**Background**

Packers of food and household goods still stack cartons by hand at the ends of many lines. The floor there is shared with people, and there is no room for fences. The packers buy through a joint framework contract. They need a collaborative palletizing robot arm with a vacuum gripper, on its own stand. Volume is 1,000 a year. Between seasons the arm serves other cells.

**Goals**

- Carry 20 kg at the tool flange, gripper included. Cartons weigh up to 15 kg and measure 300 × 200 to 600 × 400 mm, up to 400 mm tall.
- With the tool plumb, reach 1,500 mm from the base axis to carton tops 900 to 1,100 mm above the floor.
- Stack to 1,500 mm above the floor on a 1,200 × 800 mm pallet in front of the stand, long side toward it. A pallet truck must find the same place each time.
- Place six cartons a minute, repeating within 0.5 mm.
- Hold the 20 kg in any attitude, with its centre 270 mm from the flange.
- Keep hold of a carton when electric power fails.
- Let bystanders stop the arm from either end of the stand, and free a trapped person without mains power.

**Constraints**

- Tool face to ISO 9409-1-80-6-M8.
- The stand houses an existing controller, held by four M6 screws at 220 × 390 mm. It gives 48 V DC, 25 A continuously and 60 A for two seconds.
- Plant air arrives at up to 10 bar; the gripper needs clean air at 6 bar.
- Stand and floor anchors within 1,600 × 1,800 mm, pallet excluded.
- Arm no heavier than 80 kg, for the plants' hoists.
- Arm sealed to IP54; indoors, 0 to 40 °C.
- The stand takes a 3 kN push from a pallet.
- ISO 10218-1 and ISO/TS 15066 apply.

---

**What the cartons ask of the arm**

1. **Reach.** The upper arm is 825 mm and the forearm 746 mm between axes. With the tool plumb, the wrist adds 129 mm, so the tool's axis can stand 1,700 mm out. The hardest place is the pallet's far corner, about 1,240 mm from the base axis. To lift a 400 mm carton over its neighbours in the top layer, the cups rise to 1,900 mm. Wrist 1 is then 1,537 mm from the shoulder axis, and the two links span 1,571.

2. **Six axes.** Four would stack plumb cartons. The other cells need the load in any attitude, so I use three parallel pitch axes between a vertical base axis and two crossed wrist axes.

3. **Links side by side.** In one plane, the forearm would meet the upper arm when folding. I set their axes 165 mm apart, which leaves 165 − 90 − 57 = 18 mm between the tubes even at their thickest radii. Software stops the elbow at ±165°, where the shoulder and wrist 1 axes are 220 mm apart. Fully folded they would be 79 mm apart, less than the two drum radii (90 + 52).

**Six joints in three sizes**

4. **One construction, three sizes.** A single size would be simpler to stock, but a large gear, motor and brake weigh 8.6 kg against 2.1 kg for the small set. Three at 1.6 m would add 3 × 6.5 × 9.81 × 1.6 = 306 N m at the shoulder, which has 105 to spare.

5. **Drives.** Each joint has a strain wave gear, a frameless 48 V motor and a power-off brake around a hollow shaft. The large gear is a component set, 164 mm across with its output bearing, so it fits the 168 mm room in a 180 mm drum. Rated torque is the gear's limit, or the motor's through the gear at 80% efficiency if that is less.

   - **Base:** an estimated 105 kg m² at full stretch, 20 × 1.7² = 58 of it the load. 819 N m brings it to 120°/s in about 0.3 s, the motor's own inertia aside.
   - **Shoulder:** 20 × 9.81 × 1.7 = 334 N m for the load, plus an estimated 380 for the arm: 714 against 819 rated. The brake holds 7 × 160 = 1,120 N m. The output bearing allows 1,600 N m of tilt.
   - **Elbow:** an estimated 310 N m against 384. The brake holds 540, and the bearing allows 900.
   - **Wrists:** with the load's centre 270 mm from the flange, and so up to 427 mm from wrist 1's axis, 20 × 9.81 × 0.427 = 84 N m, or about 87 with the wrist's weight, against 110. The brake holds 156. The bearing sees an estimated 104 N m and allows 220.

   If that load points outward at full stretch, its centre lies 0.30 m farther out than with the tool plumb. This adds 20 × 9.81 × 0.30 = 59 N m: 773 at the shoulder and 369 at the elbow, within their ratings of 819 and 384 only if my mass estimates hold.

   With the tool plumb, lifting at full speed takes 714 × 2.09 / 0.8 = 1,870 W before motor losses. That exceeds the controller's continuous 1,200 W but lies within its 2,880 W for two seconds.

6. **Position.** Each joint has encoders on motor and output. The coarser one's 17 bits resolve 0.0027°, or 0.08 mm at 1.7 m.

**Joining the links without ears**

7. **Radial seams.** Bolted flanges would need ears outside the drums. Instead each spigot enters a sleeve, a pin clocks it, and radial countersunk screws pull the faces together. A base seam has fifteen M6 screws. At 83 mm radius, the peak 1,147 N m is 13.8 kN, or 0.92 kN a screw. O-rings seal the seams and silicone bands cover the heads.

8. **Cast links.** The upper tube narrows to 138 mm with a 6 mm wall. Even the peak 1,147 N m there gives 15 MPa, so stiffness sets its size.

**Wires inside, air outside**

9. **Twisting harnesses.** Wires outside the arm would snag people. They run through each hollow joint and twist between an anchor on the output and a grommet in the drive board. In the large joints that is 205 mm, so 360° gives about 1,760° a metre; in the wrists, about 2,580.

10. **Air hose.** A 10 mm hose runs outside under four straps, because it would fill most of the wrist's 13 mm cable bore. It cannot follow whole turns, so software limits this station's travel.

**Holding a carton, and letting a person go**

11. **Twelve cups with self-closing valves.** A few large cups would lose small cartons. A 300 mm carton covers eight cups, and the valves close the rest. At 0.6 bar below room pressure, each 41 mm mean bore gives 79 N, so eight give about 630 N against 147 N of carton. The ejector's supply valve is normally open and a non-return valve keeps the vacuum.

12. **Stop and release.** There is a stop button at each end of the cabinet. Stopping opens two torque-off lines and closes all brakes. A spring-return key switch connects a buffer battery to logic and brakes only, so a pushed joint yields in steps. Its key must be captive, so that any bystander can turn it. Motor current senses collisions.

**A stand that cannot tip**

13. **Anchors instead of ballast.** The rear feet are 180 mm behind the base axis. With the arm reaching back, about 290 × 9.81 × 0.18 = 510 N m of weight opposes 714 N m. Five levelling feet therefore have anchor soles.

14. **Load path past the cabinet.** A 200 × 200 × 8 mm column runs from the cross beams to the pedestal. Under 714 N m it leans 0.05 mrad, or 0.09 mm at full reach. The cabinet houses the controller, terminals, battery and air service unit.

15. **Pallet guide.** The frame's left beam runs 920 mm past the cabinet front and locates the pallet sideways. Its front foot is anchored against bumps.

**Making 1,000 a year**

- Foot, joint housings, elbow end and link tubes: A356 gravity die castings. Housings, elbow end and tubes need sand cores, because their rooms are wider than their mouths. Bores, faces and spigots are machined.
- Large and medium output flanges: turned C45. Wrist flanges: 7075, to save mass.
- Caps: moulded PC-ABS. Bands: moulded silicone.
- Cup plate: milled acetal.
- Frame: sawn S235 tube and cut plate, welded. The robot's seat is ground and drilled after welding.
- Cabinet: laser-cut sheet, bent or rolled, then welded.
- Bought: gears, motors, brakes, encoders, bearings, seals, ejector, cups, locks and feet.

**Assembly and service**

1. Build each motor in its carrier, push it into the housing, add gear and output, then brake and encoders.
2. Thread the harnesses and set the joint's zero on the bench.
3. Weld the frame, fit the cabinet, then level and anchor it.
4. Bolt down foot and base joint, then add links and joints outward. Stretch each band over its screws.
5. Plug in the drive boards and close the caps.
6. Fit gripper and hose; test brakes, torque-off lines and release.

The caps give access to the drive boards without opening a seam.

**Check against the brief**

- 20 kg payload: met with the tool plumb on estimated arm masses; the shoulder keeps 13%, the elbow 19%. Not shown at worst, where the shoulder keeps 6% and the elbow 4%: both moments must be worked out from the modelled parts before release. If they exceed the ratings, the shoulder needs a larger gear and motor (its motor gives only 832 N m through the gear), the elbow a larger motor.
- 15 kg carton: met; the gripper weighs about 3 kg, which makes 18 of the 20 kg.
- Reach at the conveyor: met, about 1,680 mm at the highest carton top against 1,500.
- Stack height: met at the far corner, which takes 1,537 mm of the links' 1,571. Near rows of low layers need the wrist turned inward, clear of the cabinet; those paths are to be tested.
- Pallet location: met sideways by the guide; missed in depth, where nothing stops the pallet. The frame needs a low stop rail along the cabinet front, its fixing worked out for the 3 kN push.
- Six a minute: to be tested with nobody near; the planned moves take 7.4 s. Missed beside people: 280 N on the chest allows about 280 / √(22 kg × 25,000 N/m) = 0.38 m/s, so the path of about 6 m takes 16 s. Safety laser scanners must slow the arm while anyone is near. Would the buyer accept that lower rate?
- 0.5 mm repeatability: to be tested.
- Any attitude at 270 mm: met at the wrists on their estimated mass, 87 of 110 N m; open at shoulder and elbow, as for the payload.
- Carton kept without power, and stopping: provided; to be tested. Rescue: missed until the key is captive, then to be tested.
- Tool face: met, six M8 on an 80 mm circle round a 50 mm pilot. Controller mounting: met, four M6 clinch nuts at 220 × 390 mm. Supply: to be tested over full cycles.
- Air: set to 6 bar and filtered to 5 microns, from an inlet that takes 16 bar against the plant's 10; met.
- Floor space: met, 1,410 × 1,600 mm within 1,600 × 1,800.
- Arm mass: 70 kg by budget; to be weighed.
- IP54 and 0 to 40 °C: to be tested. The vented cabinet is not IP54.
- 3 kN push: met sideways in the beam, about 7 MPa between its feet against S235's 235; spindles and anchors to be worked out with one foot taking it all, then to be tested on site. Missed in depth until the stop rail is there.
- ISO 10218-1 and ISO/TS 15066: missed until the joints have the limits below and scanners slow the arm; then to be tested.

There are no hard stops, only software limits. Should these fail, the folding elbow can crush a hand. It needs a hard stop that leaves a hand 100 mm between wrist 1's drum and the base cap, and a software limit short of that. The cap rises 136 mm above the shoulder axis, so ±165° leaves no more than 220 − 136 − 52 = 32 mm over it. The other joints need safety-rated limits that open the torque-off lines.

Two weak spots stay open. A large housing tilts an estimated 1.9 mrad per kN m, which is 2.3 mm at full reach under 714 N m. That sag needs compensation in the controller, worked out for each load and pose before release. Wire life under twist is also to be tested.

The model that follows still lacks the changes I ask for above. I hold back its release for all of them: the stop rail keeps the pallet where the arm expects it, and the others protect people.

design.py (build123d, millimetres) builds the pieces and their assembly, and ends with product, the parts list, where each made piece names the folder of its shop programs. Its other words: bodies: what moves as one, the first standing still; joins: how the copies of a body hold; joints: a tree, each at 0 in the pose drawn; stops: copies that meet at the end of a range; couples: gears, screws, belts and cables; order: each copy with the way it comes from, and how far; show: about six seconds of the product at work; stands: false if it is held, hung or bolted down; mounted: what a wall, door or bench holds; yearly: how many are made in a year; spec: the ratings, loads, sizes and flows of such a product; drives: what moves each axis; tools: tool points with their payload; harnesses: wires and cables with their ends, holds and runs, cut to length. Part 1 of 4:

FILE: design.py
import math
from collections import namedtuple
from functools import cache

from build123d import *


# ---- Axes and pose (degrees from the upright, stretched arm)
FOOT_Z, SHOULDER_HEIGHT, UPPER_ARM, FOREARM, WRIST_OFFSET, FLANGE_REACH = 900, 230, 825, 746, 176, 137
HOME_HEADING = -120
POSE = {"base": -30, "shoulder": 47, "elbow": 132, "wrist 1": -89, "wrist 2": -90, "wrist 3": -33}
TRAVEL, ELBOW_TRAVEL = 360, 165
PAYLOAD_KG = 20

# ---- Fits and small standard sizes
FIT, LOOSE_FIT, GLUE_GAP, LEAD_IN, SEAM_GAP = 0.04, 0.16, 0.06, 0.5, 0.5
SHAFT_PRESS, SEAT_PLAY, SEAL_PRESS, TRACK_RELIEF = 0.012, 0.024, 0.2, 0.1  # bearing seats k5 and H7; a bearing slips over the seal's track
PITCH = {2.5: 0.45, 3: 0.5, 4: 0.7, 5: 0.8, 6: 1, 8: 1.25, 10: 1.5, 12: 1.75, 16: 2}
CLEARANCE = {2.5: 2.9, 3: 3.4, 4: 4.5, 5: 5.5, 6: 6.6, 8: 9, 10: 11, 12: 13.5}
SOCKET_HEAD = {2.5: (4.5, 2), 3: (5.5, 2.5), 4: (7, 3), 5: (8.5, 4), 6: (10, 5), 8: (13, 6), 10: (16, 8), 12: (18, 10)}
SUNK_HEAD, SUNK_BELOW = 2.24, 0.1  # ISO 10642 head in diameters; how far a sunk head lies under its face
SEAM_HEAD = {3: 5.6, 4: 7.5, 5: 9.2, 6: 11}  # DIN 965
DOWEL_LENGTHS = {3: 8, 6: 12, 8: 16}  # ISO 2338
BAND_T, BAND_GROOVE, BAND_GRIP = 1, 0.5, 0.3  # a band is moulded under size by its grip
CAP_SLANT, CAP_WALL, CAP_RECESS, RECESS_FULLNESS, DISC_T = 25, 2.2, 3, 2.4, 0.5
CAP_ROWS = [(0, 1, 2), (0.5, 0.962, 2.07), (1, 0.88, 2.4)]  # share of the height, share of the radius, fullness
CAP_RIBS, CAP_RIB_T, CAP_RIB_DROP, CAP_RIB_PLAY = 8, 1.2, 3, 0.5
GASKET_T, GASKET_SQUEEZE = 3, 1  # closed-cell foam
SEAL_CORD, SEAM_CORD, SEAM_RING_Z, CORD_SQUEEZE = 2, 1.5, -2, 0.3  # O-rings in the gripper, and in the seams
BLEND = 3
SPOT_FACE = 1.5
BEARING_W, SEAL_W, TUBE_BEARING_W, PILOT_H, BOARD_T = 7, 4, 4, 2, 1.6
WAVE_ROOM, WAVE_FREE = 1.5, 3
RACE_SEAL_H, RACE_SEAL_W, GEAR_CORD, GEAR_GROOVE = 2, 1.5, 1.5, 2  # the lip and the O-rings that close each gear's grease room
CLIP_T, CLIP_W, CLIP_GROOVE, CLIP_DEPTH, CLIP_LAND = 0.95, 1.6, 1, 0.5, 1.5  # the snap rings that locate each motor's front bearing
DISC_FLOAT = 1  # a brake disc slides so far on its flats
ANCHOR_T, ANCHOR_W, ANCHOR_FOOT, ANCHOR_SCREW, ANCHOR_SCREWS = 1.5, 36, 11, (3, 6), (29, 7.5)  # the cable anchor on each output flange
ANCHOR_ARCH, ANCHOR_TONGUE, ANCHOR_HEAD = (22, 4, 7.5), (8, 12.5), (12, 15)  # widths, and heights over the flange
ENCODER_T, ENCODER_GAP, HUB_CLEAR, SET_SCREW, SET_SCREW_ANGLE = 5, 0.5, 0.5, (3, 6), 150
HEAT_GAP, HEAT_PAD_T, SHELF_T, BRIDGE_SCREW, BRIDGE_BITE = 1, 1.25, 4, (3, 30), 5
CLAMP_LIP, BUS_BUNDLE = 1.5, 2.4  # the split grommet in each drive board
POST_AF, POST_STUD, POST_ANGLE, PLATE_SCREW_ANGLE = 5.5, 6, 45, 36

# ---- A seam: a sleeve over a spigot, a pin in a keyway that clocks them, radial countersunk screws, and a blue band over their heads.
Seam = namedtuple("Seam", "name r bore depth land band screw length count pin")
BASE_SEAM = Seam("Base band", 90, 166, 20, 2, 16, 6, 16, 16, 6)
SHOULDER_SEAM = Seam("Shoulder band", 90, 166, 30, 4, 10, 5, 16, 24, 6)
UPPER_SEAM = Seam("Upper arm band", 76, 140, 28, 4, 10, 5, 16, 16, 6)
ELBOW_SEAM = Seam("Elbow band", 76, 140, 16, 2, 12, 5, 16, 16, 6)
FOREARM_SEAM = Seam("Forearm band", 57, 104, 28, 4, 8, 4, 12, 24, 6)
WRIST_SEAM = Seam("Wrist band", 52, 94, 11, 2, 7.5, 3, 10, 12, 3)
SLEEVE_LEDGE, SEAM_FIT = 4, 0.08  # H7/f6
SEAM_DRAW = 0.05  # the threads lie so much nearer the spigot's root than the countersinks, whose cones thus draw the butt faces tight


class JointSize:
    """One size of joint. Its axis is z, with the cap up and the output down; the neck points along +x from z = 0."""

    def __init__(self, **sizes):
        vars(self).update(sizes)
        self.r = self.seam.r
        self.front = SEAM_GAP - self.reach
        self.mouth_d = self.seam.bore + 1
        self.spot_d = self.gear_d + 1
        self.head_seat_d = self.gear_screw[3] + SOCKET_HEAD[self.gear_screw[0]][0] + 1.5
        self.flange0 = -self.reach - self.seam.depth
        self.gear0 = self.collar - self.reach
        self.gear1 = self.gear0 + self.gear_len
        self.cup0 = self.gear0 + self.hub_t
        self.spline0 = self.gear1 - self.spline_w
        self.lug0 = self.spline0 - self.lug_t
        self.bulk0 = self.gear1 + self.carrier_t
        self.bulk1 = self.bulk0 + self.bulk_t
        self.seal0 = self.gear1 + PILOT_H
        self.bearing0 = self.seal0 + SEAL_W + 1 + CLIP_GROOVE
        self.bearing1 = self.bearing0 + BEARING_W
        self.stator0 = self.bearing1 - self.nest
        self.stator1 = self.stator0 + self.stator_len
        self.stack0, self.stack1 = self.stator0 + self.coil_h, self.stator1 - self.coil_h
        self.plate0 = self.stator1 + 2 * PILOT_H
        self.plate1 = self.plate0 + self.plate_t
        self.rear0 = self.stator1
        self.brake1 = self.plate1 + self.brake_len
        self.disc0 = self.brake1 - 3 - self.brake_len // 4
        self.ring0 = self.brake1 + 1
        self.reader0 = self.ring0 + ENCODER_T + ENCODER_GAP
        self.ring1 = self.reader0 + BOARD_T + ENCODER_GAP
        self.board0 = self.plate1 + self.board_post
        self.shaft0 = self.gear1 - 2.5
        self.tube0 = self.gear0 - self.web_t + 1.5
        self.tube1 = self.ring1 + ENCODER_T
        self.tube_outside = self.tube_d - SEAT_PLAY
        self.track_d = self.shaft_d - TRACK_RELIEF
        self.board_bore = self.tube_d + 2
        self.plate_pcd = (self.stator_d + self.carrier_d - 1) / 2
        self.brake_pcd = self.brake_d - 9
        self.cam_pcd = (self.shaft_d + self.shaft_bore) / 2
        self.lip_seat_d = self.mouth_d + 1
        self.lip0 = self.front + LEAD_IN
        self.lip1 = self.lip0 + self.lip_w
        self.lead_x = 4 - self.stator_d / 2
        self.hold_amps = round(self.amps * self.rated / self.ratio / GEAR_EFFICIENCY / self.motor_nm, 1)


# Rated torque is the gear's average limit, or the motor's through the gear if that is less; each winding reaches top speed on 48 V.
# All joints have component sets with a bearing round the cup; race_nm is the tilting moment that it allows.
# The wrist carries the payload in any attitude, with its centre up to 270 from the flange: 87 N m at a drive, 104 N m at a bearing.
GEAR_EFFICIENCY = 0.8
Bridge = namedtuple("Bridge", "outside wall shelf width")
LARGE = JointSize(
    name="Large", seam=BASE_SEAM, reach=94, neck=118, top=136, cap_z=75, cap_edge=8, recess_d=114, recess_w=6,
    collar=11, wall=6, web_t=10, rim_t=12, lip_d=155, lip_w=7, cove=6, nest=0,
    gear=45, ratio=160, gear_d=155, gear_len=66, nose_d=164, race_d=140, race_w=18, cup_d=115, hub_t=10, spline_w=28, lug_t=16, gear_pilot=128,
    gear_screw=(8, 65, 12, 140), output_screw=(10, 20, 12, 100), output_pilot=44, spline_ring=120, race_ring=48,
    carrier_d=125, carrier_t=10, bulk_t=14, stator_d=110, stator_len=46, coil_h=8, rotor_d=66, plate_t=10, plate_screw=(4, 20), wave_t=0.6,
    shaft_d=45, shaft_bore=28, bearing="6809", bearing_d=58, seal_d=52, cam_screw=(4, 16), cam_web=8, brake_seat=44, flats=41.5, ring_seat=40,
    brake_d=90, brake_len=24, brake_screw=(4, 40), encoder_d=58, tube_d=25, tube_bore=22, tube_bearing="6705", tube_bearing_d=32,
    board_d=146, board_post=43, cap_post=25, post_pcd=104, plug_r=67, lead_w=20, bridge=Bridge(55, 9, 24, 56), power_bundle=6.2, anchor_y=4.5,
    rated=819, peak=1147, speed=120, race_nm=1600, motor_nm=6.5, brake_nm=7, amps=38, peak_amps=53, supply_amps=25, cans=10,
    grams=dict(gear=5600, stator=1750, rotor=370, brake=900))
MEDIUM = JointSize(
    name="Medium", seam=ELBOW_SEAM, reach=80, neck=110, top=113, cap_z=57, cap_edge=7, recess_d=98, recess_w=5,
    collar=10, wall=5, web_t=8, rim_t=10, lip_d=130, lip_w=6, cove=5, nest=0,
    gear=40, ratio=120, gear_d=135, gear_len=57, nose_d=139, race_d=121, race_w=15, cup_d=102, hub_t=8, spline_w=25, lug_t=13, gear_pilot=110,
    gear_screw=(6, 55, 12, 120), output_screw=(8, 16, 12, 88), output_pilot=36, spline_ring=104, race_ring=40,
    carrier_d=107, carrier_t=8, bulk_t=12, stator_d=90, stator_len=38, coil_h=7, rotor_d=54, plate_t=9, plate_screw=(4, 16), wave_t=0.5,
    shaft_d=35, shaft_bore=23, bearing="6807", bearing_d=47, seal_d=42, cam_screw=(3, 12), cam_web=6, brake_seat=34, flats=31.5, ring_seat=30,
    brake_d=76, brake_len=20, brake_screw=(4, 35), encoder_d=48, tube_d=20, tube_bore=17, tube_bearing="6704", tube_bearing_d=27,
    board_d=126, board_post=40, cap_post=10, post_pcd=88, plug_r=57, lead_w=16, bridge=Bridge(48, 9, 24, 44), power_bundle=4.3, anchor_y=3,
    rated=384, peak=560, speed=150, race_nm=900, motor_nm=4, brake_nm=4.5, amps=22, peak_amps=32, supply_amps=20, cans=6,
    grams=dict(gear=3600, stator=1000, rotor=210, brake=560))
SMALL = JointSize(
    name="Small", seam=WRIST_SEAM, reach=65, neck=64, top=82, cap_z=41, cap_edge=5, recess_d=66, recess_w=4,
    collar=7, wall=4, web_t=6, rim_t=7, lip_d=86, lip_w=5, cove=3, nest=2,
    gear=25, ratio=120, gear_d=93, gear_len=40, nose_d=94, race_d=80, race_w=18, cup_d=64, hub_t=7, spline_w=10, lug_t=11, gear_pilot=74,
    gear_screw=(3, 30, 16, 87), output_screw=(5, 12, 12, 56), output_pilot=22, spline_ring=67, race_ring=26,
    carrier_d=80, carrier_t=6, bulk_t=8, stator_d=70, stator_len=28, coil_h=5, rotor_d=45, plate_t=6, plate_screw=(2.5, 12), wave_t=0.4,
    shaft_d=25, shaft_bore=16, bearing="6805", bearing_d=37, seal_d=32, cam_screw=(2.5, 8), cam_web=4, brake_seat=24.8, flats=23.2, ring_seat=23,
    brake_d=56, brake_len=16, brake_screw=(3, 30), encoder_d=36, tube_d=15, tube_bore=13, tube_bearing="6702", tube_bearing_d=21,
    board_d=82, board_post=32, cap_post=7, post_pcd=54, plug_r=35, lead_w=10, bridge=None, power_bundle=3.5, anchor_y=3,
    rated=110, peak=165, speed=180, race_nm=220, motor_nm=1.15, brake_nm=1.3, amps=8, peak_amps=12, supply_amps=10, cans=0,
    grams=dict(gear=1400, stator=340, rotor=125, brake=210))
GEAR_SHARES = {"circular spline": 0.27, "outer race": 0.33, "inner race": 0.24, "flexspline": 0.03, "wave generator": 0.13}
SLOTS = 12
RESCUE_RAIL = "+48V_RESCUE"
POWER_NETS, BUS_NETS = ["PE", "GND", "+48V"], ["CANH", "CANL", "STO_A", "STO_B", RESCUE_RAIL]
SOCKET_POLES = {"+48V": 1, "PE": 2, "GND": 3, RESCUE_RAIL: 4, "CANH": 5, "CANL": 6, "STO_A": 7, "STO_B": 8}  # M23 3+PE+4: 2 leads and is on the shell; 5 to 8 are A to D
FUSED_RAIL, WRIST_RAIL, WRIST_FUSE = "+48V_AUX", "+48V_WRIST", 10
ENCODER_NETS = ["+3V3", "GND", "SCK", "MISO", "CS1", "CS2"]
TOOL_NETS = [["DI2", "DI1", "+24V", "DO2", "DO1", "GND"], ["DI4", "DI3", "+24V", "DO4", "DO3", "GND"], ["BUTTON", "GND"]]
BRAKE_LEAD_X, ENCODER_LEAD_X, BOARD_NOTCH, LEAD_SLOT_R = 9, -7, (12, 7), 3.5
PEG_AT, PEG_HOLE = (-68.3, 8.2), 1.8  # of the large motor's Mega-Fit socket

# ---- Foot
FOOT_D, FOOT_T, FOOT_WALL, FOOT_PCD, FOOT_BOLTS, POCKET_R, POCKET_FLARE, CAST_DRAFT = 256, 18, 8, 220, 6, 15, 28, 2
FOOT_H = SHOULDER_HEIGHT - LARGE.reach
FOOT_FLARE = [(124, 20), (103, 62), (LARGE.r, 116)]
FOOT_ROOM = [(111, -5), (110, 30), (94, 62), (84, 104), (BASE_SEAM.bore / 2 - SLEEVE_LEDGE, 110)]
DOWEL_D, DOWEL_PCD = 8, 236
SOCKET_ANGLE, SOCKET_Z, SOCKET_X, SOCKET_PAD = HOME_HEADING + 180, 44, 122, 40

# ---- Links
Tube = namedtuple("Tube", "length start end waist_r waist_at wall end_turn")
ELBOW_NECK = 110
ELBOW_FACE = LARGE.neck + LARGE.reach - MEDIUM.reach - (WRIST_OFFSET - SMALL.reach - SMALL.neck)
ELBOW_ROWS = [(70, 76, 2), (35, 76, 2), (0, 75, 2.03), (-40, 71, 2.25), (-75, 62, 3)]  # z, radius, fullness
ELBOW_WALL, ELBOW_FLARE, ELBOW_EDGE, ELBOW_BLEND = 5, 60, 8, 14
COVER_W, COVER_CORNER, COVER_T, COVER_SINK, ELBOW_PORT = 96, 32, 2, 5, 76
UPPER_TUBE = Tube(UPPER_ARM - LARGE.neck - MEDIUM.neck, SHOULDER_SEAM, UPPER_SEAM, 69, 370, 6, 0)
FORE_TUBE = Tube(FOREARM - ELBOW_NECK - SMALL.neck, FOREARM_SEAM, WRIST_SEAM, 47.5, 340, 5.5, 180)
SPIGOT_WALL, TIE_MOUNT = {3: 7, 4: 8, 5: 10}, (12, 7, 4)  # the wall by its screws' size
STRAP_W, STRAP_T, HOSE_D, BUCKLE = 25, 1.5, 10, (31, 12, 2.5)
STRAPS = {"Shoulder strap": (UPPER_TUBE, 95, 270, 288), "Upper arm strap": (UPPER_TUBE, 527, 270, 288),
          "Forearm strap": (FORE_TUBE, 70, 215, 265), "Wrist strap": (FORE_TUBE, 502, 150, 265)}  # tube, along it, the hose's side, the buckle's

# ---- Light in the base cap
LIGHT_Z0, LIGHT_Z1 = 123, 130
LIGHT_BOARD_D, LIGHT_BOARD_BORE, LIGHT_BOARD_T, LIGHT_POST, LIGHT_PLUG = 146, 88, 1, 16, (46, 20)

# ---- Tool end: ISO 9409-1-80-6-M8; z = 0 is the flange's face
TOOL_D, FLANGE_D, FLANGE_T, FLANGE_PCD, FLANGE_PILOT, FLANGE_PILOT_H = 102, 100, 12, 80, 50, 6
DOWEL_ANGLE = 30
TOOL_H = FLANGE_REACH - SMALL.reach
TOOL_LIGHT_H, TOOL_LIGHT_BORE, TOOL_PORT_Z, TOOL_SOCKET_H = 9, 94, 42, 6
TOOL_BORE, TOOL_FLOOR, TOOL_SPIGOT_H, TOOL_BOARD_D, TOOL_BOARD_PCD = 68, 28, 3, 65, 56
TOOL_BOARD_TURN, RELIEF_R, RELIEF_W, RELIEF_DEPTH, RELIEF_ARC = 5, 29, 12, 1, 52  # the flange's reliefs under the board
BUTTON_ANGLE, TOOL_SOCKET_ANGLES, LIGHT_WINDOWS = 270, (160, 110), range(50, 360, 60)

# ---- Gripper
ADAPTER_H, ADAPTER_T, ADAPTER_NECK = 55, 10, 64
ADAPTER_BORE, ADAPTER_PCD = 38, 51
MOUNT_W, MOUNT_L, MOUNT_T, MOUNT_HOLES = 84, 124, 8, (64, 104)
EJECTOR_W, EJECTOR_L, EJECTOR_H, EJECTOR_END = 86, 196, 47, 34
INLET_Y, INLET_Z, INLET_H = -30, 28.5, 16
CUP_PLATE = (140, 380, 18)
PLENUM, GALLERY_Z, PLATE_SCREWS = (78, 184, 12), 11, (60, 120)
PLENUM_SPINE, PLENUM_BRANCH, PLENUM_ROWS = 16, (60, 14), (-83, -31, 31, 83)  # the channels inside the gasket
PLENUM_GASKET_T, PLENUM_REBATE, SCREW_RING, SCREW_RING_SEAT = 2, 1.35, 11, 1.6
PLENUM_CORNER, PLATE_POCKET = 7, (19, 8)
LIMITER_D, LIMITER_HOLE, LIMITER_COLLAR = 10, 10.1, (18, 1.6)  # steel sleeves take the screws' preload; a carton puts 2 MPa under their collars
CUP_ROW, CUP_PITCH, CUPS, CUP_D, CUP_H = 66, 62, 6, 58, 42
# The ball valve in an open cup shuts, and leaks 3.7 L/min through its bypass. With four open the ejector keeps -0.6 bar,
# at which the other eight hold 630 N on the bellows' mean bore; twelve hold 950 N
VALVE_BORE, VALVE_SEAT, VALVE_BALL, VALVE_BYPASS = 5, 2, 3, 0.7
NIPPLE_THREAD, NIPPLE_HEX, NIPPLE_NECK, NIPPLE_BEAD, CUP_BORE = (10, 6), (17, 4), (14, 7.5), (19, 10), 13.5  # across, and where each ends
EJECTOR_Z = -ADAPTER_H - MOUNT_T - EJECTOR_H
CUP_PLATE_Z = EJECTOR_Z - CUP_PLATE[2]

# ---- Stand; J1's axis is x = y = 0
CABINET_X, CABINET_Y, CABINET_L, CABINET_W, CABINET_R, DECK_Z = -140, 30, 1290, 520, 110, 772
BEAM, BEAM_WALL, BEAM_Z, BEAM_SPAN, LONG_BEAM, SHORT_BEAM, BEAM_BACK = 150, 4, 50, 1080, 1390, 420, 240
CROSS_W, CROSS_WALL, CROSS_Y = 100, 6, 100
PANEL_T, DECK_T, END_LEG, RIM_W = 2, 3, 15, 45
FRAME_Z = BEAM_Z + BEAM
WALL_Z = FRAME_Z + DECK_T
WALL_H = DECK_Z - 2 * DECK_T - WALL_Z
PANEL_L = CABINET_L - 2 * (CABINET_R + END_LEG)
COLUMN, COLUMN_WALL, COLUMN_PLATE, COLUMN_PLATE_T, COLUMN_BOLTS, SEAT_D, SEAT_T = 200, 8, 300, 15, (256, 160), 266, 24.7
PEDESTAL, PEDESTAL_FOOT_T = 180, 12
SEAT_THREAD, SEAT_DRILLED = 18, 20.7  # the robot's bolt holes are blind, over tube and weld
COLUMN_H = DECK_Z - DECK_T - FRAME_Z - 2 * COLUMN_PLATE_T
PEDESTAL_H = FOOT_Z - SEAT_T - DECK_Z - PEDESTAL_FOOT_T
PAD, PAD_T, PAD_IN, STEM_D, STEM_TOP = 90, 20, 60, 16, 75
SOLE_W, SOLE_T, ANCHOR_AT, STEM_COLLAR = 80, 14, 140, (26, 4, 9)  # the anchor stands clear of beam and cabinet
DOOR_W, DOOR_H, DOOR_GAP, DOOR_TOP, DOOR_FOLD = 486, 456, 3, 712, 15
LATCH_FLATS, TONGUE_PLAY, TONGUE_BACK, WASHER_M4, DOOR_SWING = 20, 0.5, -19.1, (4.3, 12, 1), 180
LATCH_X, LATCH_DROP, HINGE_DROP, HINGE_W, HINGE_H, HINGE_T = 48, 24, 75, 20, 44, 6
DECK_SCREWS, DECK_PAIRS, FLOOR_SCREWS = (1240, 260), (52, 470), (900, 2 * CROSS_Y)
LAMP_Z, LAMP_ANGLE, LAMP_D = 695, -45, 22
TRAY_AT, TRAY_TILT, TRAY_L, TRAY_W, TRAY_T, TRAY_LIP, POST_D, POST_H = (255, 0), 31, 320, 420, 3, 20, 30, 148
POST_FOOT, POST_FOOT_T, POST_SCREWS, TRAY_SHIFT = 80, 6, 60, 20
TRAY_RIB, CLINCH_HOLE = (280, 100, 6), 8.7
STOP_Y, STOP_DEPTH, LAMP_DEPTH = 20, 40, 30  # one stop button is below the tablet, one in the back corner by the conveyor
RELEASE_Y = 90  # the key switch that frees the arm without drive power, beside that stop button
BATTERY_AT, BATTERY, BATTERY_SCREWS, BATTERY_LUG = (200, 222), (180, 105, 65), 200, (220, 40, 1.5)  # its supply
HOSE_GLAND_AT, GLAND_H = (80, 225), 22
AIR_SET_Z, AIR_SET, AIR_BRACKET, AIR_SCREWS = 500, (80, 40, 50), (120, 80, 2), (100, 28)  # shut-off valve and filter regulator, on the column behind the right door
AIR_AXIS, AIR_PORT, AIR_BOWL, AIR_KNOB, AIR_GAUGE = 30, (17, 22, 7), (36, 95), (32, 45), (38, 22)  # off the column; across, long, and the bore
OUTLET_D, OUTLETS_X, CONTROL_CABLE_D = 16, (210, 250, 290), 6  # for air, mains and the line's signals
DECK_GLAND_AT, DECK_GLAND_D, ROBOT_CABLE_D = (115, 190), 32, 12
CONTROLLER_X, CONTROLLER_SCREWS, EARTH_STUD_AT, RING_T = -470, (220, 390), (-250, 0), 0.8  # the controller's bay
RAIL_AT, RAIL, RAIL_SCREWS, TERMINAL, TERMINALS = (-230, 200), (190, 35, 7.5), 165, (6.2, 56, 36), 23  # EN 60715 top-hat rail
TABLET = (205, 320, 12)


# ======== Helpers
Holes = namedtuple("Holes", "places d depth thread pitch sink pocket reamed", defaults=(0, 0, 0, None, False))


def polar(r, angle, z=0):
    return Vector(r * math.cos(math.radians(angle)), r * math.sin(math.radians(angle)), z)


def circle_of(count, pcd, z, start=0, up=True):
    """Places on a bolt circle in a face that looks up or down."""
    return [Pos(polar(pcd / 2, start + 360 * k / count, z)) * Rot(0 if up else 180, 0, 0) for k in range(count)]


def corners_of(size, z, up=True):
    return [Pos(a * size[0] / 2, b * size[1] / 2, z) * Rot(0 if up else 180, 0, 0) for a, b in ((1, 1), (-1, 1), (-1, -1), (1, -1))]


def radial(r, z, angles):
    """Places on a cylinder, looking outward."""
    return [Rot(0, 0, angle) * Pos(r, 0, z) * Rot(0, 90, 0) for angle in angles]


def tapped(places, d, thread, through=False, pitch=0):
    pitch = pitch or PITCH[d]
    return Holes(places, d, thread if through else thread + 3 * pitch, thread, pitch)


def chamfered(profile):
    """The corners of a profile; a third number breaks that corner by so much."""
    corners = []
    for before, here, after in zip(profile[-1:] + profile, profile, profile[1:] + profile[:1]):
        if len(here) == 2:
            corners.append(here)
            continue
        for other in (before, after):
            share = here[2] / math.dist(here[:2], other[:2])
            corners.append((here[0] + (other[0] - here[0]) * share, here[1] + (other[1] - here[1]) * share))
    return corners


def half_section(profile):
    """The sketch of (radius, z) corners that is revolved about z."""
    with BuildSketch(Plane.XZ) as section:
        Polygon(*chamfered(profile), align=None)
    return section.sketch


def ring_section(bore, outside, z0, z1, edge=None):
    broken = (edge,) if edge else ()
    return half_section([(bore / 2, z0), (outside / 2, z0, *broken), (outside / 2, z1, *broken), (bore / 2, z1)])


def drill(*patterns):
    """Cuts these holes in the part that is being built."""
    for holes in patterns:
        r, above = holes.d / 2, 1 if holes.sink else 0.1
        if holes.sink:
            wall = [(holes.sink / 2 + above, above), (r, r - holes.sink / 2)]
        elif holes.pocket:
            wall = [(holes.pocket[0] / 2, above), (holes.pocket[0] / 2, -holes.pocket[1]), (r, -holes.pocket[1])]
        else:
            wall = [(r, above)]
        if 0 < holes.thread < holes.depth:
            wall += [(r, -holes.thread), (r - holes.pitch / 2, -holes.thread)]
        with BuildPart(mode=Mode.PRIVATE) as tool:
            revolve(half_section([(0, above), *wall, (wall[-1][0], -holes.depth), (0, -holes.depth)]), Axis.Z)
        add([place * tool.part for place in holes.places], mode=Mode.SUBTRACT)


def squircle(r, fullness, z, slope=0):
    """A section between circle (fullness 2) and square, which rises by slope along x."""
    points = []
    for k in range(32):
        way = polar(1, 180 + 360 * k / 32)
        at = way * (r / (abs(way.X) ** fullness + abs(way.Y) ** fullness) ** (1 / fullness))
        points.append((at.X, at.Y, z + slope * at.X))
    return Face(Wire([Edge.make_spline(points, periodic=True, parameters=list(range(33)))]))


def tee(r, bend, front, back, neck):
    """A drum along z and a neck along x of one radius, which flow into each other through two bends."""
    drum = Solid.make_cylinder(r, front + back, Plane((0, 0, -front), (-1, 0, 0), (0, 0, 1)))
    drum = drum.cut(Solid.make_box(2 * r, 4 * r, 2 * bend, Plane((0, -2 * r, -bend))))
    stub = Solid.make_cylinder(r, neck - bend, Plane.YZ.offset(bend))
    ends = drum.faces().sort_by(Axis.Z)
    faces = [*drum.faces().filter_by(GeomType.CYLINDER), ends[0], ends[-1], *stub.faces().sort_by(Axis.X)[1:]]
    sag = bend * (1 - math.sqrt(0.5))
    for way in (1, -1):
        y, z = way * r, way * bend
        faces.append(Face.revolve(Edge.make_three_point_arc((0, r, z), (r, 0, z), (0, -r, z)), 90, Axis((bend, 0, z), (0, -way, 0))))
        arcs = [Edge.make_three_point_arc((0, y, side * bend), (sag, y, side * sag), (bend, y, 0)) for side in (1, -1)]
        faces.append(Face(Wire([Edge.make_line((0, y, -bend), (0, y, bend)), *arcs])))
    return Solid(Shell(faces))


ON_FLOOR = (Align.CENTER, Align.CENTER, Align.MIN)
HANGING = (Align.CENTER, Align.CENTER, Align.MAX)
FLIP = Rot(180, 0, 0)


# ======== Seams. A sleeve's face is z = 0, and its bore goes down from there
def seam_row(seam):
    return -seam.land - seam.band / 2


def seam_places(seam, r, at):
    """The screws' places; the one at +x is the pin's."""
    return [at * place for place in radial(r, seam_row(seam), [360 * k / seam.count for k in range(1, seam.count)])]


def pin_place(seam, at):
    return at * radial(seam.r - BAND_GROOVE, seam_row(seam), [0])[0]


def sleeve_holes(seam, at):
    floor = seam.r - BAND_GROOVE
    depth = floor - seam.bore / 2 + 1
    return [Holes(seam_places(seam, floor, at), CLEARANCE[seam.screw], depth, sink=SEAM_HEAD[seam.screw] + 2 * SUNK_BELOW),
            Holes([pin_place(seam, at)], seam.pin, depth, reamed=True)]


def spigot_holes(seam, at, wall):
    return tapped(seam_places(seam, seam.bore / 2, at * Pos(0, 0, SEAM_DRAW)), seam.screw, wall + 1, through=True)


def keyway_end(seam):
    return seam_row(seam) + 0.5


def keyway(seam, at, wall):
    """Open toward the spigot's tip, so that it finds the sleeve's pin."""
    with BuildPart(mode=Mode.PRIVATE) as slot:
        with BuildSketch(Plane.YZ.offset(seam.bore / 2)):
            with Locations((0, keyway_end(seam) - seam.depth / 2)):
                SlotCenterToCenter(seam.depth, seam.pin + FIT / 2, rotation=90)
        extrude(amount=-wall - 1)
    return at * slot.part


def sleeve_wall(seam, at):
    """The thicker wall in which a sleeve is bored."""
    inside, floor = seam.bore / 2 - SLEEVE_LEDGE, -seam.depth - SLEEVE_LEDGE
    with BuildPart(mode=Mode.PRIVATE) as wall:
        revolve(half_section([(inside, floor), (seam.r + 5, floor), (seam.r + 5, 60), (inside, 60)]), Axis.Z)
    return at * wall.part


def sleeve_cuts(seam, at):
    """The bore with its lead-in, and the band's groove."""
    bore = seam.bore / 2
    with BuildPart(mode=Mode.PRIVATE) as cuts:
        revolve(half_section([(0, -seam.depth), (bore, -seam.depth), (bore, -LEAD_IN), (bore + LEAD_IN, 0), (0, 0)]), Axis.Z)
        revolve(ring_section(2 * (seam.r - BAND_GROOVE), 2 * seam.r + 8, -seam.land - seam.band, -seam.land), Axis.Z)
    return at * cuts.part


def seam_groove(seam):
    """The floor's radius and both walls of the O-ring's groove in the spigot."""
    return seam.bore / 2 - SEAM_CORD + CORD_SQUEEZE, SEAM_RING_Z - 1, SEAM_RING_Z + 1


def o_ring(outside, cord):
    with BuildPart() as ring:
        Torus((outside - cord) / 2, cord / 2)
    return ring.part


def band(seam):
    with BuildPart() as ring:
        floor = 2 * (seam.r - BAND_GROOVE)
        revolve(ring_section(floor - 2 * BAND_GRIP, floor + 2 * BAND_T, -seam.land - seam.band + 0.1, -seam.land - 0.1, 0.3), Axis.Z)
    return ring.part


# ======== Housings and caps
def neck_face(x):
    return Pos(x, 0, 0) * Rot(0, 90, 0)


def cap_seat(j, lift=0):
    """The slanted plane on which housing and cap meet."""
    return Plane(Pos(0, 0, j.cap_z + lift / math.cos(math.radians(CAP_SLANT))) * Rot(0, -CAP_SLANT, 0))


def housing_skin(j, stock=0):
    with BuildPart(mode=Mode.PRIVATE) as skin:
        add(tee(j.r, j.r + BLEND, stock - j.front, j.top, j.neck + stock))
        split(bisect_by=cap_seat(j, stock), keep=Keep.BOTTOM)
    return skin.part


def bulkhead(j, seam, stock=0):
    """Carries gear and motor. It runs on along both walls of the neck into the sleeve's ledge, and each face meets wall and ledge in a cove."""
    low, high, inside, end = j.bulk0 - SPOT_FACE, j.bulk1 + SPOT_FACE, j.r - j.wall + 0.2, j.neck - seam.depth

    def trough(half_width, until):
        with BuildPart(mode=Mode.PRIVATE) as hollow:
            with BuildSketch():
                with Locations((j.neck, 0)):
                    SlotCenterToCenter(2 * j.neck, 2 * half_width)
            extrude(amount=3 * j.cove)
            fillet(hollow.faces().sort_by(Axis.Z)[0].edges(), j.cove)
            split(bisect_by=Plane.YZ.offset(until), keep=Keep.BOTTOM)
        return hollow.part

    with BuildPart(mode=Mode.PRIVATE) as deck:
        with BuildSketch(Plane.XY.offset(low - 2 * j.cove)):
            Polygon((-j.r, -j.r), (end + stock, -j.r), (end + stock, j.r), (-j.r, j.r), align=None)
            with Locations((end, 0)):
                Ellipse(end - inside, 0.7 * inside, mode=Mode.SUBTRACT)
            Circle(j.carrier_d / 2 - stock, mode=Mode.SUBTRACT)
        extrude(amount=high - low + 4 * j.cove)
        for face in (Pos(0, 0, high), Pos(0, 0, low) * FLIP):
            ledge = math.sqrt((seam.bore / 2 - SLEEVE_LEDGE) ** 2 - (face * Pos(0, 0, j.cove)).position.Z ** 2) + 0.3
            add([face * trough(inside, end - SLEEVE_LEDGE), face * trough(ledge, j.neck)], mode=Mode.SUBTRACT)
    return deck.part


def housing_room(j, seam, stock=0):
    """The cored room, which runs out past all three mouths."""
    with BuildPart(mode=Mode.PRIVATE) as room:
        add(tee(j.r - j.wall, j.r + BLEND, 30 - j.front, j.top + 15, j.neck + 30))
        revolve(ring_section(j.mouth_d - 2 * stock, 2 * j.r, j.front - 40, j.gear0), Axis.Z, mode=Mode.SUBTRACT)
        add(bulkhead(j, seam, stock), mode=Mode.SUBTRACT)
        add(sleeve_wall(seam, neck_face(j.neck)), mode=Mode.SUBTRACT)
    return room.part


def gear_places(j, z, up=False):
    return circle_of(j.gear_screw[2], j.gear_screw[3], z, 180 / j.gear_screw[2], up)


def bulkhead_holes(j):
    return Holes(gear_places(j, j.bulk0), CLEARANCE[j.gear_screw[0]], j.bulk_t)


def housing(j, seam):
    with BuildPart() as case:
        add(housing_skin(j))
        add(housing_room(j, seam), mode=Mode.SUBTRACT)
        with Locations((0, 0, j.front)):
            Cone(j.lip_seat_d / 2 + LEAD_IN, j.lip_seat_d / 2 - LEAD_IN, 2 * LEAD_IN, align=ON_FLOOR, mode=Mode.SUBTRACT)
            Cylinder(j.lip_seat_d / 2, j.lip1 - j.front, align=ON_FLOOR, mode=Mode.SUBTRACT)
        with Locations((0, 0, j.bulk0)):
            Cylinder(j.spot_d / 2, SPOT_FACE + j.cove, align=HANGING, mode=Mode.SUBTRACT)
        with Locations((0, 0, j.bulk1)):
            Cylinder(j.head_seat_d / 2, SPOT_FACE + j.cove, align=ON_FLOOR, mode=Mode.SUBTRACT)
        add(sleeve_cuts(seam, neck_face(j.neck)), mode=Mode.SUBTRACT)
        drill(bulkhead_holes(j), *sleeve_holes(seam, neck_face(j.neck)))
    return case.part


def cap_form(j, wall=0):
    """The cap's outside with its recess, or with a wall the room in it."""
    rim = cap_seat(j, GASKET_T - GASKET_SQUEEZE).origin.Z - (0.5 if wall else 0)
    top, slope = j.top - wall, math.tan(math.radians(CAP_SLANT))
    with BuildPart(mode=Mode.PRIVATE) as form:
        loft([squircle(j.r * size - wall, fullness, rim + (top - rim) * up, slope * (1 - up)) for up, size, fullness in CAP_ROWS])
        fillet(form.faces().sort_by(Axis.Z)[-1].edges(), j.cap_edge - wall)
        floor = (j.recess_d + wall) / 2
        loft([squircle(floor, RECESS_FULLNESS, top - CAP_RECESS), squircle(floor + 2 * j.recess_w, RECESS_FULLNESS, top + CAP_RECESS)], mode=Mode.SUBTRACT)
        fillet(form.faces().sort_by(Axis.Z)[-1].inner_wires().edges(), j.cap_edge - wall)
    return form.part


def post_places(j, z):
    return circle_of(4, j.post_pcd, z, POST_ANGLE)


def boss_z(j):
    return j.board0 + BOARD_T + j.cap_post


def cap_bosses(j):
    with BuildPart(mode=Mode.PRIVATE) as bosses:
        with Locations(post_places(j, boss_z(j))):
            Cone(4.8, 5, j.top - CAP_RECESS - CAP_WALL / 2 - boss_z(j), align=ON_FLOOR)
    return bosses.part


def cap_wells(j):
    """The screw wells, which the disc hides."""
    with BuildPart(mode=Mode.PRIVATE) as wells:
        with Locations(post_places(j, boss_z(j))):
            Cone(1.7, 1.8, CAP_WALL, align=ON_FLOOR)
        with Locations(post_places(j, boss_z(j) + CAP_WALL)):
            Cone(3.1, 3.3, 5, align=ON_FLOOR)
    return wells.part


def cap_ribs(j):
    """Radial ribs, before the cap's wall trims them."""
    inside = j.r - 2 * j.wall - 1 - CAP_RIB_PLAY
    with BuildPart(mode=Mode.PRIVATE) as ribs:
        for angle in (360 * (k + 0.5) / CAP_RIBS for k in range(CAP_RIBS)):
            tip = j.cap_z + polar(j.r - j.wall, angle).X * math.tan(math.radians(CAP_SLANT)) - CAP_RIB_DROP
            with BuildSketch(Plane(Rot(0, 0, angle) * Pos((inside + j.r) / 2, 0, tip))):
                Rectangle(j.r - inside, CAP_RIB_T)
            extrude(amount=j.top - tip, taper=-0.6)
    return ribs.part


def cap_fingers(j):
    """The ribs' ends, which reach past the rim into the housing and centre the cap."""
    r = j.r - j.wall - CAP_RIB_PLAY
    with BuildPart(mode=Mode.PRIVATE) as fingers:
        add(cap_ribs(j))
        Cylinder(r, j.top, align=ON_FLOOR, mode=Mode.INTERSECT)
        split(bisect_by=cap_seat(j, GASKET_T), keep=Keep.BOTTOM)
    return fingers.part


def cap_shell(j, above=None, below=None):
    with BuildPart(mode=Mode.PRIVATE) as shell:
        add(cap_form(j))
        if above:
            add(cap_form(j, CAP_WALL), mode=Mode.SUBTRACT)
        else:
            add(cap_form(j, CAP_WALL).cut(cap_ribs(j)), mode=Mode.SUBTRACT)
            add(cap_fingers(j))
        for z, keep in ((above, Keep.TOP), (below, Keep.BOTTOM)):
            if z:
                split(bisect_by=Plane.XY.offset(z), keep=keep)
    return shell.part


def cap(j, above=None):
    with BuildPart() as cover:
        add(cap_shell(j, above))
        add(cap_bosses(j))
        add(cap_wells(j), mode=Mode.SUBTRACT)
    return cover.part


def make_base_cap():
    return cap_shell(LARGE, below=LIGHT_Z0)


def make_base_light_ring():
    return cap_shell(LARGE, LIGHT_Z0, LIGHT_Z1)


def make_base_lid():
    return cap(LARGE, LIGHT_Z1)


def cap_disc(j):
    with BuildPart() as disc:
        extrude(squircle(j.recess_d / 2 - 0.5, RECESS_FULLNESS, 0), DISC_T, (0, 0, 1))
    return disc.part


def cap_gasket(j):
    stretch = 1 / math.cos(math.radians(CAP_SLANT))
    with BuildPart() as gasket:
        with BuildSketch():
            Ellipse(j.r * stretch, j.r)
            Ellipse((j.r - j.wall) * stretch, j.r - j.wall, mode=Mode.SUBTRACT)
        extrude(amount=GASKET_T)
    return gasket.part


# ======== Foot
def foot_bolts(z):
    return circle_of(FOOT_BOLTS, FOOT_PCD, z, 30)


def foot_pockets(grow, z):
    """The drafted bolt pockets, which open outward in a V, or grown by a wall the bosses behind them."""
    def outline(height):
        r = POCKET_R + grow + (height - FOOT_T) * math.tan(math.radians(CAST_DRAFT))
        near = [polar(r, side * (90 + POCKET_FLARE)) for side in (1, -1)]
        with BuildSketch(Plane((FOOT_PCD / 2 + 2, 0, height)), mode=Mode.PRIVATE) as scallop:
            with BuildLine():
                ThreePointArc(near[0], (-r, 0), near[1])
                Polyline(near[1], near[1] + polar(40, -POCKET_FLARE), near[0] + polar(40, POCKET_FLARE), near[0])
            make_face()
        return scallop.sketch.face()

    with BuildPart(mode=Mode.PRIVATE) as pocket:
        loft([outline(z), outline(FOOT_FLARE[2][1])], ruled=True)
    return [Rot(0, 0, 30 + 360 * k / FOOT_BOLTS) * pocket.part for k in range(FOOT_BOLTS)]


def socket_pad(inset, z):
    """The socket's pad, or less a wall the room behind it."""
    with BuildPart(mode=Mode.PRIVATE) as pad:
        with BuildSketch(Plane(Rot(0, 0, SOCKET_ANGLE) * Pos(SOCKET_X - 18 - inset, 0, z))):
            RectangleRounded(40, SOCKET_PAD - 1.5 * inset, 4)
        extrude(amount=SOCKET_Z + SOCKET_PAD / 2 - inset - z, taper=CAST_DRAFT)
    return pad.part


def foot_casting(stock=0):
    rim, ledge = FOOT_D / 2, FOOT_ROOM[-1][0]
    low, middle, high = FOOT_FLARE
    lean = math.tan(math.radians(CAST_DRAFT))
    with BuildPart(mode=Mode.PRIVATE) as room:
        revolve(half_section([(0, -5), *FOOT_ROOM, (ledge + 32 * lean, 142), (0, 142)]), Axis.Z)
        add(socket_pad(FOOT_WALL, -5))
        add(foot_pockets(FOOT_WALL, -6), mode=Mode.SUBTRACT)
    with BuildPart(mode=Mode.PRIVATE) as foot:
        with BuildSketch(Plane.XZ):
            with BuildLine():
                ThreePointArc(low, middle, high)
                top = FOOT_H + stock
                Polyline(high, (high[0] - (top - high[1]) * lean / 2, top), (0, top), (0, -stock), (rim + stock * lean, -stock), (rim - 16 * lean, 16), low)
            make_face()
        revolve(axis=Axis.Z)
        add(socket_pad(0, 10))
        add(foot_pockets(0, FOOT_T), mode=Mode.SUBTRACT)
        add(room.part, mode=Mode.SUBTRACT)
    return foot.part


def foot_holes():
    """Bolt holes with spot faces, dowel holes, and the M20 x 1.5 of the M23 socket."""
    socket = Holes(radial(SOCKET_X + 3, SOCKET_Z, [SOCKET_ANGLE]), 20, 30, 30, 1.5, pocket=(28, 3))
    return [Holes(foot_bolts(FOOT_T), CLEARANCE[12], FOOT_T, pocket=(22, 3)), Holes(circle_of(2, DOWEL_PCD, 0, up=False), DOWEL_D, 11, reamed=True), socket]


def make_foot():
    with BuildPart() as foot:
        add(foot_casting())
        add(sleeve_cuts(BASE_SEAM, Pos(0, 0, FOOT_H)), mode=Mode.SUBTRACT)
        drill(*foot_holes(), *sleeve_holes(BASE_SEAM, Pos(0, 0, FOOT_H)))
    return foot.part


# ======== Link tubes: waisted, with a spigot at each end; z = 0 is the first shoulder
def tube_radius(tube, z):
    end_r, span = (tube.start.r, tube.waist_at) if z < tube.waist_at else (tube.end.r, tube.length - tube.waist_at)
    return tube.waist_r + (end_r - tube.waist_r) * ((z - tube.waist_at) / span) ** 2


def tube_ends(tube):
    """Each seam, with the place of the sleeve that goes over it."""
    return [(tube.start, Pos(0, 0, 0)), (tube.end, Pos(0, 0, tube.length) * Rot(0, 0, tube.end_turn) * FLIP)]


def waisted(tube, inset, first, last):
    """A half section that follows the tube's waist between two runs of corners, each of which starts on the axis."""
    with BuildSketch(Plane.XZ, mode=Mode.PRIVATE) as section:
        with BuildLine():
            for corners in (first, last):
                Polyline(*corners)
                between = (corners[-1][1] + tube.waist_at) / 2
                ThreePointArc(corners[-1], (tube_radius(tube, between) - inset, between), (tube.waist_r - inset, tube.waist_at))
            Line(first[0], last[0])
        make_face()
    return section.sketch


def tube_outside(tube, stock=0):
    runs = []
    for seam, z, way in ((tube.start, 0, -1), (tube.end, tube.length, 1)):
        r, tip = (seam.bore - SEAM_FIT) / 2, z + way * (seam.depth - 0.5)
        if stock:
            runs.append([(0, tip + way * 3 * stock), (r + stock, tip + way * stock), (r + stock, z + way * 2 * stock), (seam.r, z + way * stock), (seam.r, z)])
        else:
            runs.append([(0, tip), (r - 1, tip), (r, tip - way), (r, z), (seam.r, z)])
    return waisted(tube, 0, *runs)


def tube_inside(tube):
    runs = []
    for seam, z, way in ((tube.start, 0, -1), (tube.end, tube.length, 1)):
        r, beyond, deep = seam.bore / 2 - SPIGOT_WALL[seam.screw], z + way * (seam.depth + 50), z - way * 35
        runs.append([(0, beyond), (r, beyond), (r, z - way * 3), (tube_radius(tube, deep) - tube.wall, deep)])
    return waisted(tube, tube.wall, *runs)


def tube_holes(tube):
    return [spigot_holes(seam, at, SPIGOT_WALL[seam.screw]) for seam, at in tube_ends(tube)]


def link_tube(tube):
    with BuildPart() as link:
        revolve(tube_outside(tube), Axis.Z)
        revolve(tube_inside(tube), Axis.Z, mode=Mode.SUBTRACT)
        for seam, at in tube_ends(tube):
            floor, *walls = seam_groove(seam)
            revolve(at * ring_section(2 * floor, seam.bore, *walls), Axis.Z, mode=Mode.SUBTRACT)
            add(keyway(seam, at, SPIGOT_WALL[seam.screw]), mode=Mode.SUBTRACT)
        drill(*tube_holes(tube))
    return link.part


def make_tie_mount():
    with BuildPart() as mount:
        Box(*TIE_MOUNT, align=ON_FLOOR)
        with Locations((0, 0, TIE_MOUNT[2] / 2)):
            Box(4, TIE_MOUNT[1], 1.6, mode=Mode.SUBTRACT)
    return mount.part


def hose_offset(tube, z):
    return tube_radius(tube, z) + STRAP_T + HOSE_D / 2 + 1.5


def strap(tube, z, *_sides):
    """Hook-and-loop webbing round a tube, with an eye for the hose."""
    low, high = tube_radius(tube, z - STRAP_W / 2), tube_radius(tube, z + STRAP_W / 2)
    with BuildPart() as webbing:
        revolve(half_section([(low, -STRAP_W / 2), (low + STRAP_T, -STRAP_W / 2), (high + STRAP_T, STRAP_W / 2), (high, STRAP_W / 2)]), Axis.Z)
        with Locations((hose_offset(tube, z), 0, 0)):
            Cylinder(HOSE_D / 2 + 2, STRAP_W - 2)
            Cylinder(HOSE_D / 2, STRAP_W, mode=Mode.SUBTRACT)
    return webbing.part


def make_strap_buckle():
    with BuildPart() as buckle:
        with BuildSketch():
            RectangleRounded(*BUCKLE[:2], 3)
            SlotOverall(STRAP_W, 2 * STRAP_T, mode=Mode.SUBTRACT)
        extrude(amount=BUCKLE[2])
    return buckle.part


# ======== Elbow end: the forearm's root, on J3's output
def elbow_sleeves():
    return [(ELBOW_SEAM, Pos(0, 0, ELBOW_FACE)), (FOREARM_SEAM, neck_face(ELBOW_NECK))]


def elbow_form(wall=0, beyond=0):
    """The bulb with its flared neck, or with a wall the room in it; both mouths run on by beyond."""
    rows = ELBOW_ROWS[:-1] + [(ELBOW_ROWS[-1][0] + (wall and wall + COVER_SINK), ELBOW_ROWS[-1][1] + wall / 2, ELBOW_ROWS[-1][2])]
    collar, r = ELBOW_NECK - FOREARM_SEAM.land - FOREARM_SEAM.band - 1, FOREARM_SEAM.r - wall
    with BuildPart(mode=Mode.PRIVATE) as form:
        loft([squircle(size - wall, fullness, z) for z, size, fullness in [(ELBOW_FACE + 30, *rows[0][1:]), *rows]])
        fillet(form.faces().sort_by(Axis.Z)[0].edges(), ELBOW_EDGE - wall)
        revolve(half_section([(0, 0), (0, ELBOW_FLARE - wall), (collar, r), (ELBOW_NECK + beyond, r), (ELBOW_NECK + beyond, 0)]), Axis.X)
        saddle = [edge for edge in form.edges(Select.LAST).filter_by(GeomType.BSPLINE) if edge.bounding_box().min.X > 5]
        fillet(saddle, ELBOW_BLEND + wall)
        split(bisect_by=Plane.XY.offset(ELBOW_FACE + beyond), keep=Keep.BOTTOM)
    return form.part


def elbow_room():
    with BuildPart(mode=Mode.PRIVATE) as room:
        add(elbow_form(ELBOW_WALL, 25))
        add([sleeve_wall(*sleeve) for sleeve in elbow_sleeves()], mode=Mode.SUBTRACT)
        Cylinder(ELBOW_PORT / 2, 25 - ELBOW_ROWS[-1][0], align=HANGING)
    return room.part


def cover_recess():
    with BuildPart(mode=Mode.PRIVATE) as recess:
        with BuildSketch(Plane.XY.offset(ELBOW_ROWS[-1][0])):
            RectangleRounded(COVER_W, COVER_W, COVER_CORNER)
        extrude(amount=COVER_SINK)
    return recess.part


def make_elbow_end():
    with BuildPart() as end:
        add(elbow_form())
        add(elbow_room(), mode=Mode.SUBTRACT)
        add(cover_recess(), mode=Mode.SUBTRACT)
        for sleeve in elbow_sleeves():
            add(sleeve_cuts(*sleeve), mode=Mode.SUBTRACT)
            drill(*sleeve_holes(*sleeve))
    return end.part


def make_elbow_cover():
    with BuildPart() as cover:
        with BuildSketch():
            RectangleRounded(COVER_W - 1, COVER_W - 1, COVER_CORNER - 0.5)
        extrude(amount=COVER_T)
    return cover.part


# ======== Made parts inside a joint
def output_flange_profile(j):
    """From the next link: spigot with its O-ring's groove, the track of the lip seal, the face and pilot for the inner race."""
    r, dish, web = (j.seam.bore - SEAM_FIT) / 2, j.seam.bore / 2 - j.rim_t, j.gear0 - j.web_t
    pilot, track, tip = (j.output_pilot - FIT) / 2, j.lip_d / 2, j.gear0 + j.hub_t - 1
    (floor, z0, z1), seat = seam_groove(j.seam), j.tube_d / 2
    return [(j.tube_bore / 2, web, 1), (dish, web), (dish, j.flange0, LEAD_IN), (r, j.flange0, LEAD_IN),
            (r, z0 - j.reach), (floor, z0 - j.reach), (floor, z1 - j.reach), (r, z1 - j.reach),
            (r, j.front, 0.3), (track, j.front, 0.4), (track, j.gear0 - 1.5), (track - 0.7, j.gear0),
            (pilot, j.gear0), (pilot, tip, LEAD_IN), (seat, tip, LEAD_IN), (seat, j.tube0), (j.tube_bore / 2, j.tube0)]


def output_places(j, z):
    return circle_of(j.output_screw[2], j.output_screw[3], z, up=False)


def anchor_place(j):
    """The anchor's own z runs out of the joint; its tongue stands on the side of the seam's pin."""
    return Pos(j.anchor_y, 0, j.gear0 - j.web_t) * Rot(0, 0, 90) * FLIP


def anchor_screws(z):
    return [Pos(side * ANCHOR_SCREWS[0] / 2, ANCHOR_SCREWS[1], z) for side in (1, -1)]

def anchor_outline(foot):
    """The upright, seen on its face, with both legs running down to foot."""
    (gap, under, over), (tongue, neck), (head, top) = ANCHOR_ARCH, ANCHOR_TONGUE, ANCHOR_HEAD
    half = [(gap / 2, under), (gap / 2, foot), (ANCHOR_W / 2, foot), (ANCHOR_W / 2, over), (tongue / 2, over), (tongue / 2, neck), (head / 2, neck), (head / 2, top)]
    with BuildSketch(mode=Mode.PRIVATE) as outline:
        Polygon(*half, *((-x, y) for x, y in reversed(half)), align=None)
        fillet([corner for corner in outline.vertices() if corner.Y > foot + 1], ANCHOR_T / 2)
    return outline.sketch


def make_cable_anchor():
    """Arches over the cable tube's mouth, far enough off the axis for a plug to pass. Both bundles are tied to its tongue, and twist straight from there."""
    with BuildPart() as anchor:
        with BuildSketch(Plane.YZ) as section:
            Polygon((0, 0), (ANCHOR_FOOT, 0), (ANCHOR_FOOT, ANCHOR_T), (ANCHOR_T, ANCHOR_T), (ANCHOR_T, ANCHOR_HEAD[1]), (0, ANCHOR_HEAD[1]), align=None)
            fillet(section.vertices().sort_by_distance((0, 0))[0], 2 * ANCHOR_T)
            fillet(section.vertices().sort_by_distance((ANCHOR_T, ANCHOR_T))[0], ANCHOR_T)
        extrude(amount=ANCHOR_W / 2, both=True)
        extrude(Plane.XZ * anchor_outline(0), ANCHOR_FOOT, both=True, mode=Mode.INTERSECT)
        drill(Holes(anchor_screws(ANCHOR_T), CLEARANCE[ANCHOR_SCREW[0]], ANCHOR_T))
    return anchor.part


def output_flange_holes(j):
    (size, length), places = ANCHOR_SCREW, [anchor_place(j) * place for place in anchor_screws(0)]
    anchor = tapped(places, size, j.web_t, through=True) if j is SMALL else tapped(places, size, length - ANCHOR_T + 0.8)
    return [Holes(output_places(j, j.gear0 - j.web_t), CLEARANCE[j.output_screw[0]], j.web_t), spigot_holes(j.seam, Pos(0, 0, -j.reach), j.rim_t), anchor]


def output_flange(j):
    with BuildPart() as flange:
        revolve(half_section(output_flange_profile(j)), Axis.Z)
        add(keyway(j.seam, Pos(0, 0, -j.reach), j.rim_t), mode=Mode.SUBTRACT)
        drill(*output_flange_holes(j))
    return flange.part


def cable_tube_profile(j):
    bore, r = j.tube_bore / 2, j.tube_outside / 2
    return [(bore, j.tube0, LEAD_IN), (r, j.tube0, 0.3), (r, j.tube1, 0.3), (bore, j.tube1, LEAD_IN)]


def cable_tube(j):
    """Turns with the output, keeps the wires off the motor shaft and carries the output's encoder ring. It slides in its bearing, which thus takes no thrust."""
    with BuildPart() as tube:
        revolve(half_section(cable_tube_profile(j)), Axis.Z)
    return tube.part


def carrier_groove(j):
    """The floor's radius and both walls of the snap ring's groove over the front bearing."""
    return j.bearing_d / 2 + CLIP_DEPTH, j.bearing1, j.bearing1 + CLIP_GROOVE


def shaft_groove(j):
    return j.shaft_d / 2 - CLIP_DEPTH, j.bearing0 - CLIP_GROOVE, j.bearing0


def winding_room(j):
    """The ring round the front bearing's hub in which the winding heads lie: both radii, its floor and the hub's top."""
    return j.bearing_d / 2 + 4, j.stator_d / 2 - 1, j.stator0 - 1, j.bearing1 + CLIP_GROOVE + CLIP_LAND


def motor_carrier_profile(j):
    pilot, sleeve, stator = (j.carrier_d - LOOSE_FIT) / 2, (j.carrier_d - 1) / 2, j.stator_d / 2
    web, seat = j.seal_d / 2 - 0.75, (j.bearing_d + SEAT_PLAY) / 2
    (groove, z0, z1), (hub, wall, floor, top) = carrier_groove(j), winding_room(j)
    return [(j.seal_d / 2, j.seal0, LEAD_IN), (j.gear_pilot / 2, j.seal0), (j.gear_pilot / 2, j.gear1, LEAD_IN), (j.gear_d / 2, j.gear1, LEAD_IN),
            (j.gear_d / 2, j.bulk0, LEAD_IN), (pilot, j.bulk0), (pilot, j.bulk1 - 1), (sleeve, j.bulk1), (sleeve, j.plate0, 0.3),
            (stator, j.plate0, LEAD_IN), (stator, j.stack0), (wall, j.stack0), (wall, floor), (hub, floor), (hub, top),
            (seat, top, 0.3), (seat, z1), (groove, z1), (groove, z0), (seat, z0),
            (seat, j.bearing0), (web, j.bearing0), (web, j.seal0 + SEAL_W), (j.seal_d / 2, j.seal0 + SEAL_W)]


def plate_places(j, z):
    return circle_of(4, j.plate_pcd, z, PLATE_SCREW_ANGLE)


def motor_carrier_holes(j):
    size, length = j.plate_screw
    return [Holes(gear_places(j, j.gear1), CLEARANCE[j.gear_screw[0]], j.carrier_t), tapped(plate_places(j, j.plate0), size, length - j.plate_t + 1.5)]


def motor_carrier(j):
    """Front bearing plate and stator sleeve in one; the motor's leads lie aside in the notch while the rear plate goes on."""
    with BuildPart() as carrier:
        revolve(half_section(motor_carrier_profile(j)), Axis.Z)
        with Locations((-j.plate_pcd / 2, 0, j.stack1)):
            Box(20, j.lead_w, 20, align=ON_FLOOR, mode=Mode.SUBTRACT)
        drill(*motor_carrier_holes(j))
    return carrier.part


def rear_plate_profile(j):
    """The bearing's outer ring floats in its seat, where the wave washer pushes it against its balls."""
    spigot, rim, bore, seat = (j.stator_d - FIT) / 2, (j.carrier_d - 1) / 2, j.seal_d / 2, j.rear0 + BEARING_W + WAVE_ROOM
    sliding, hub, under = (j.bearing_d + SEAT_PLAY) / 2, j.bearing_d / 2 + 3, j.plate0 - PILOT_H
    return [(sliding, j.rear0, LEAD_IN), (hub, j.rear0, 0.3), (hub, under), (spigot, under, LEAD_IN), (spigot, j.plate0), (rim, j.plate0, 0.3), (rim, j.plate1, 0.3),
            (bore, j.plate1, 0.3), (bore, seat), (sliding, seat)]


def brake_places(j, z):
    return circle_of(4, j.brake_pcd, z)


def bridge_places(j, z):
    return [Pos(j.bridge.wall / 2 - j.bridge.outside, side * (j.bridge.width / 2 - 6), z) for side in (1, -1)]


def rear_plate_holes(j):
    """Those that go through, then the heat bridge's blind ones."""
    through = j.plate_t + PILOT_H
    return [Holes(plate_places(j, j.plate1), CLEARANCE[j.plate_screw[0]], j.plate_t),
            tapped(brake_places(j, j.plate1), j.brake_screw[0], through, through=True), tapped(post_places(j, j.plate1), 3, through, through=True),
            *([tapped(bridge_places(j, j.plate1), BRIDGE_SCREW[0], BRIDGE_BITE + 1)] if j.bridge else [])]


def lead_slot_floor(j):
    return -j.brake_d / 2 - 0.5


def rear_plate(j):
    """The motor's leads rise through its slot, so that they and their plug pass the bulkhead inside the plate's rim."""
    with BuildPart() as plate:
        revolve(half_section(rear_plate_profile(j)), Axis.Z)
        with BuildSketch(Plane.XY.offset(j.rear0)):
            with Locations((lead_slot_floor(j), 0)):
                RectangleRounded(j.r, j.lead_w, LEAD_SLOT_R, align=(Align.MAX, Align.CENTER))
        extrude(amount=j.plate1 - j.rear0, mode=Mode.SUBTRACT)
        drill(*rear_plate_holes(j))
    return plate.part


def heat_bridge_outline(j):
    """The extrusion's corners in x and z."""
    back, top = -j.bridge.outside, j.board0 - HEAT_GAP
    inside, tip = back + j.bridge.wall, back + j.bridge.shelf
    return [(back, j.plate1), (inside, j.plate1), (inside, top - SHELF_T), (tip, top - SHELF_T), (tip, top), (back, top)]


def heat_bridge_holes(j):
    height, (size, length) = j.board_post - HEAT_GAP, BRIDGE_SCREW
    return Holes(bridge_places(j, j.plate1 + height), CLEARANCE[size], height, pocket=(SOCKET_HEAD[size][0] + 0.5, height + BRIDGE_BITE - length))


def heat_bridge(j):
    """Stands on the rear plate, and leads the power stage's heat from under the board into carrier and housing."""
    with BuildPart() as bridge:
        with BuildSketch(Plane.XZ):
            Polygon(*heat_bridge_outline(j), align=None)
        extrude(amount=j.bridge.width / 2, both=True)
        drill(heat_bridge_holes(j))
    return bridge.part


def heat_pad(j):
    with BuildPart() as pad:
        with Locations((j.bridge.shelf / 2 - j.bridge.outside, 0, j.board0 - HEAT_GAP)):
            Box(j.bridge.shelf, j.bridge.width, HEAT_PAD_T, align=ON_FLOOR)
    return pad.part


def motor_shaft_profile(j):
    """From the gear: seal track, snap ring's groove, journal, rotor collar, rotor seat, journal, brake seat, encoder seat; inside, the seat of the tube's bearing."""
    r, bore, end, (groove, z0, z1) = j.shaft_d / 2, j.shaft_bore / 2, j.ring0 + ENCODER_T, shaft_groove(j)
    seat, brake, ring, rear = r + 1.5 - GLUE_GAP / 2, (j.brake_seat - FIT) / 2, (j.ring_seat - FIT) / 2, j.rear0 + BEARING_W
    journal, track, race, floor = r + SHAFT_PRESS / 2, j.track_d / 2, (j.tube_bearing_d + SEAT_PLAY) / 2, j.ring0 - TUBE_BEARING_W
    return [(bore, j.shaft0, 0.3), (track, j.shaft0, LEAD_IN), (track, z0), (groove, z0), (groove, z1), (journal, z1), (journal, j.bearing1), (r + 1.5, j.bearing1),
            (r + 1.5, j.stack0 - 2), (r + 3, j.stack0 - 2, 0.3), (r + 3, j.stack0, 0.3), (seat, j.stack0), (seat, j.rear0, 0.3), (journal, j.rear0),
            (journal, rear), (brake, rear + 1), (brake, j.ring0, 0.3), (ring, j.ring0), (ring, end, 0.3),
            (race, end, 0.3), (race, floor), (race - 1, floor), (race - 1, floor - 0.5), (bore, floor - 0.5)]


def cam_places(j, z):
    return circle_of(4 if j is SMALL else 6, j.cam_pcd, z, up=False)
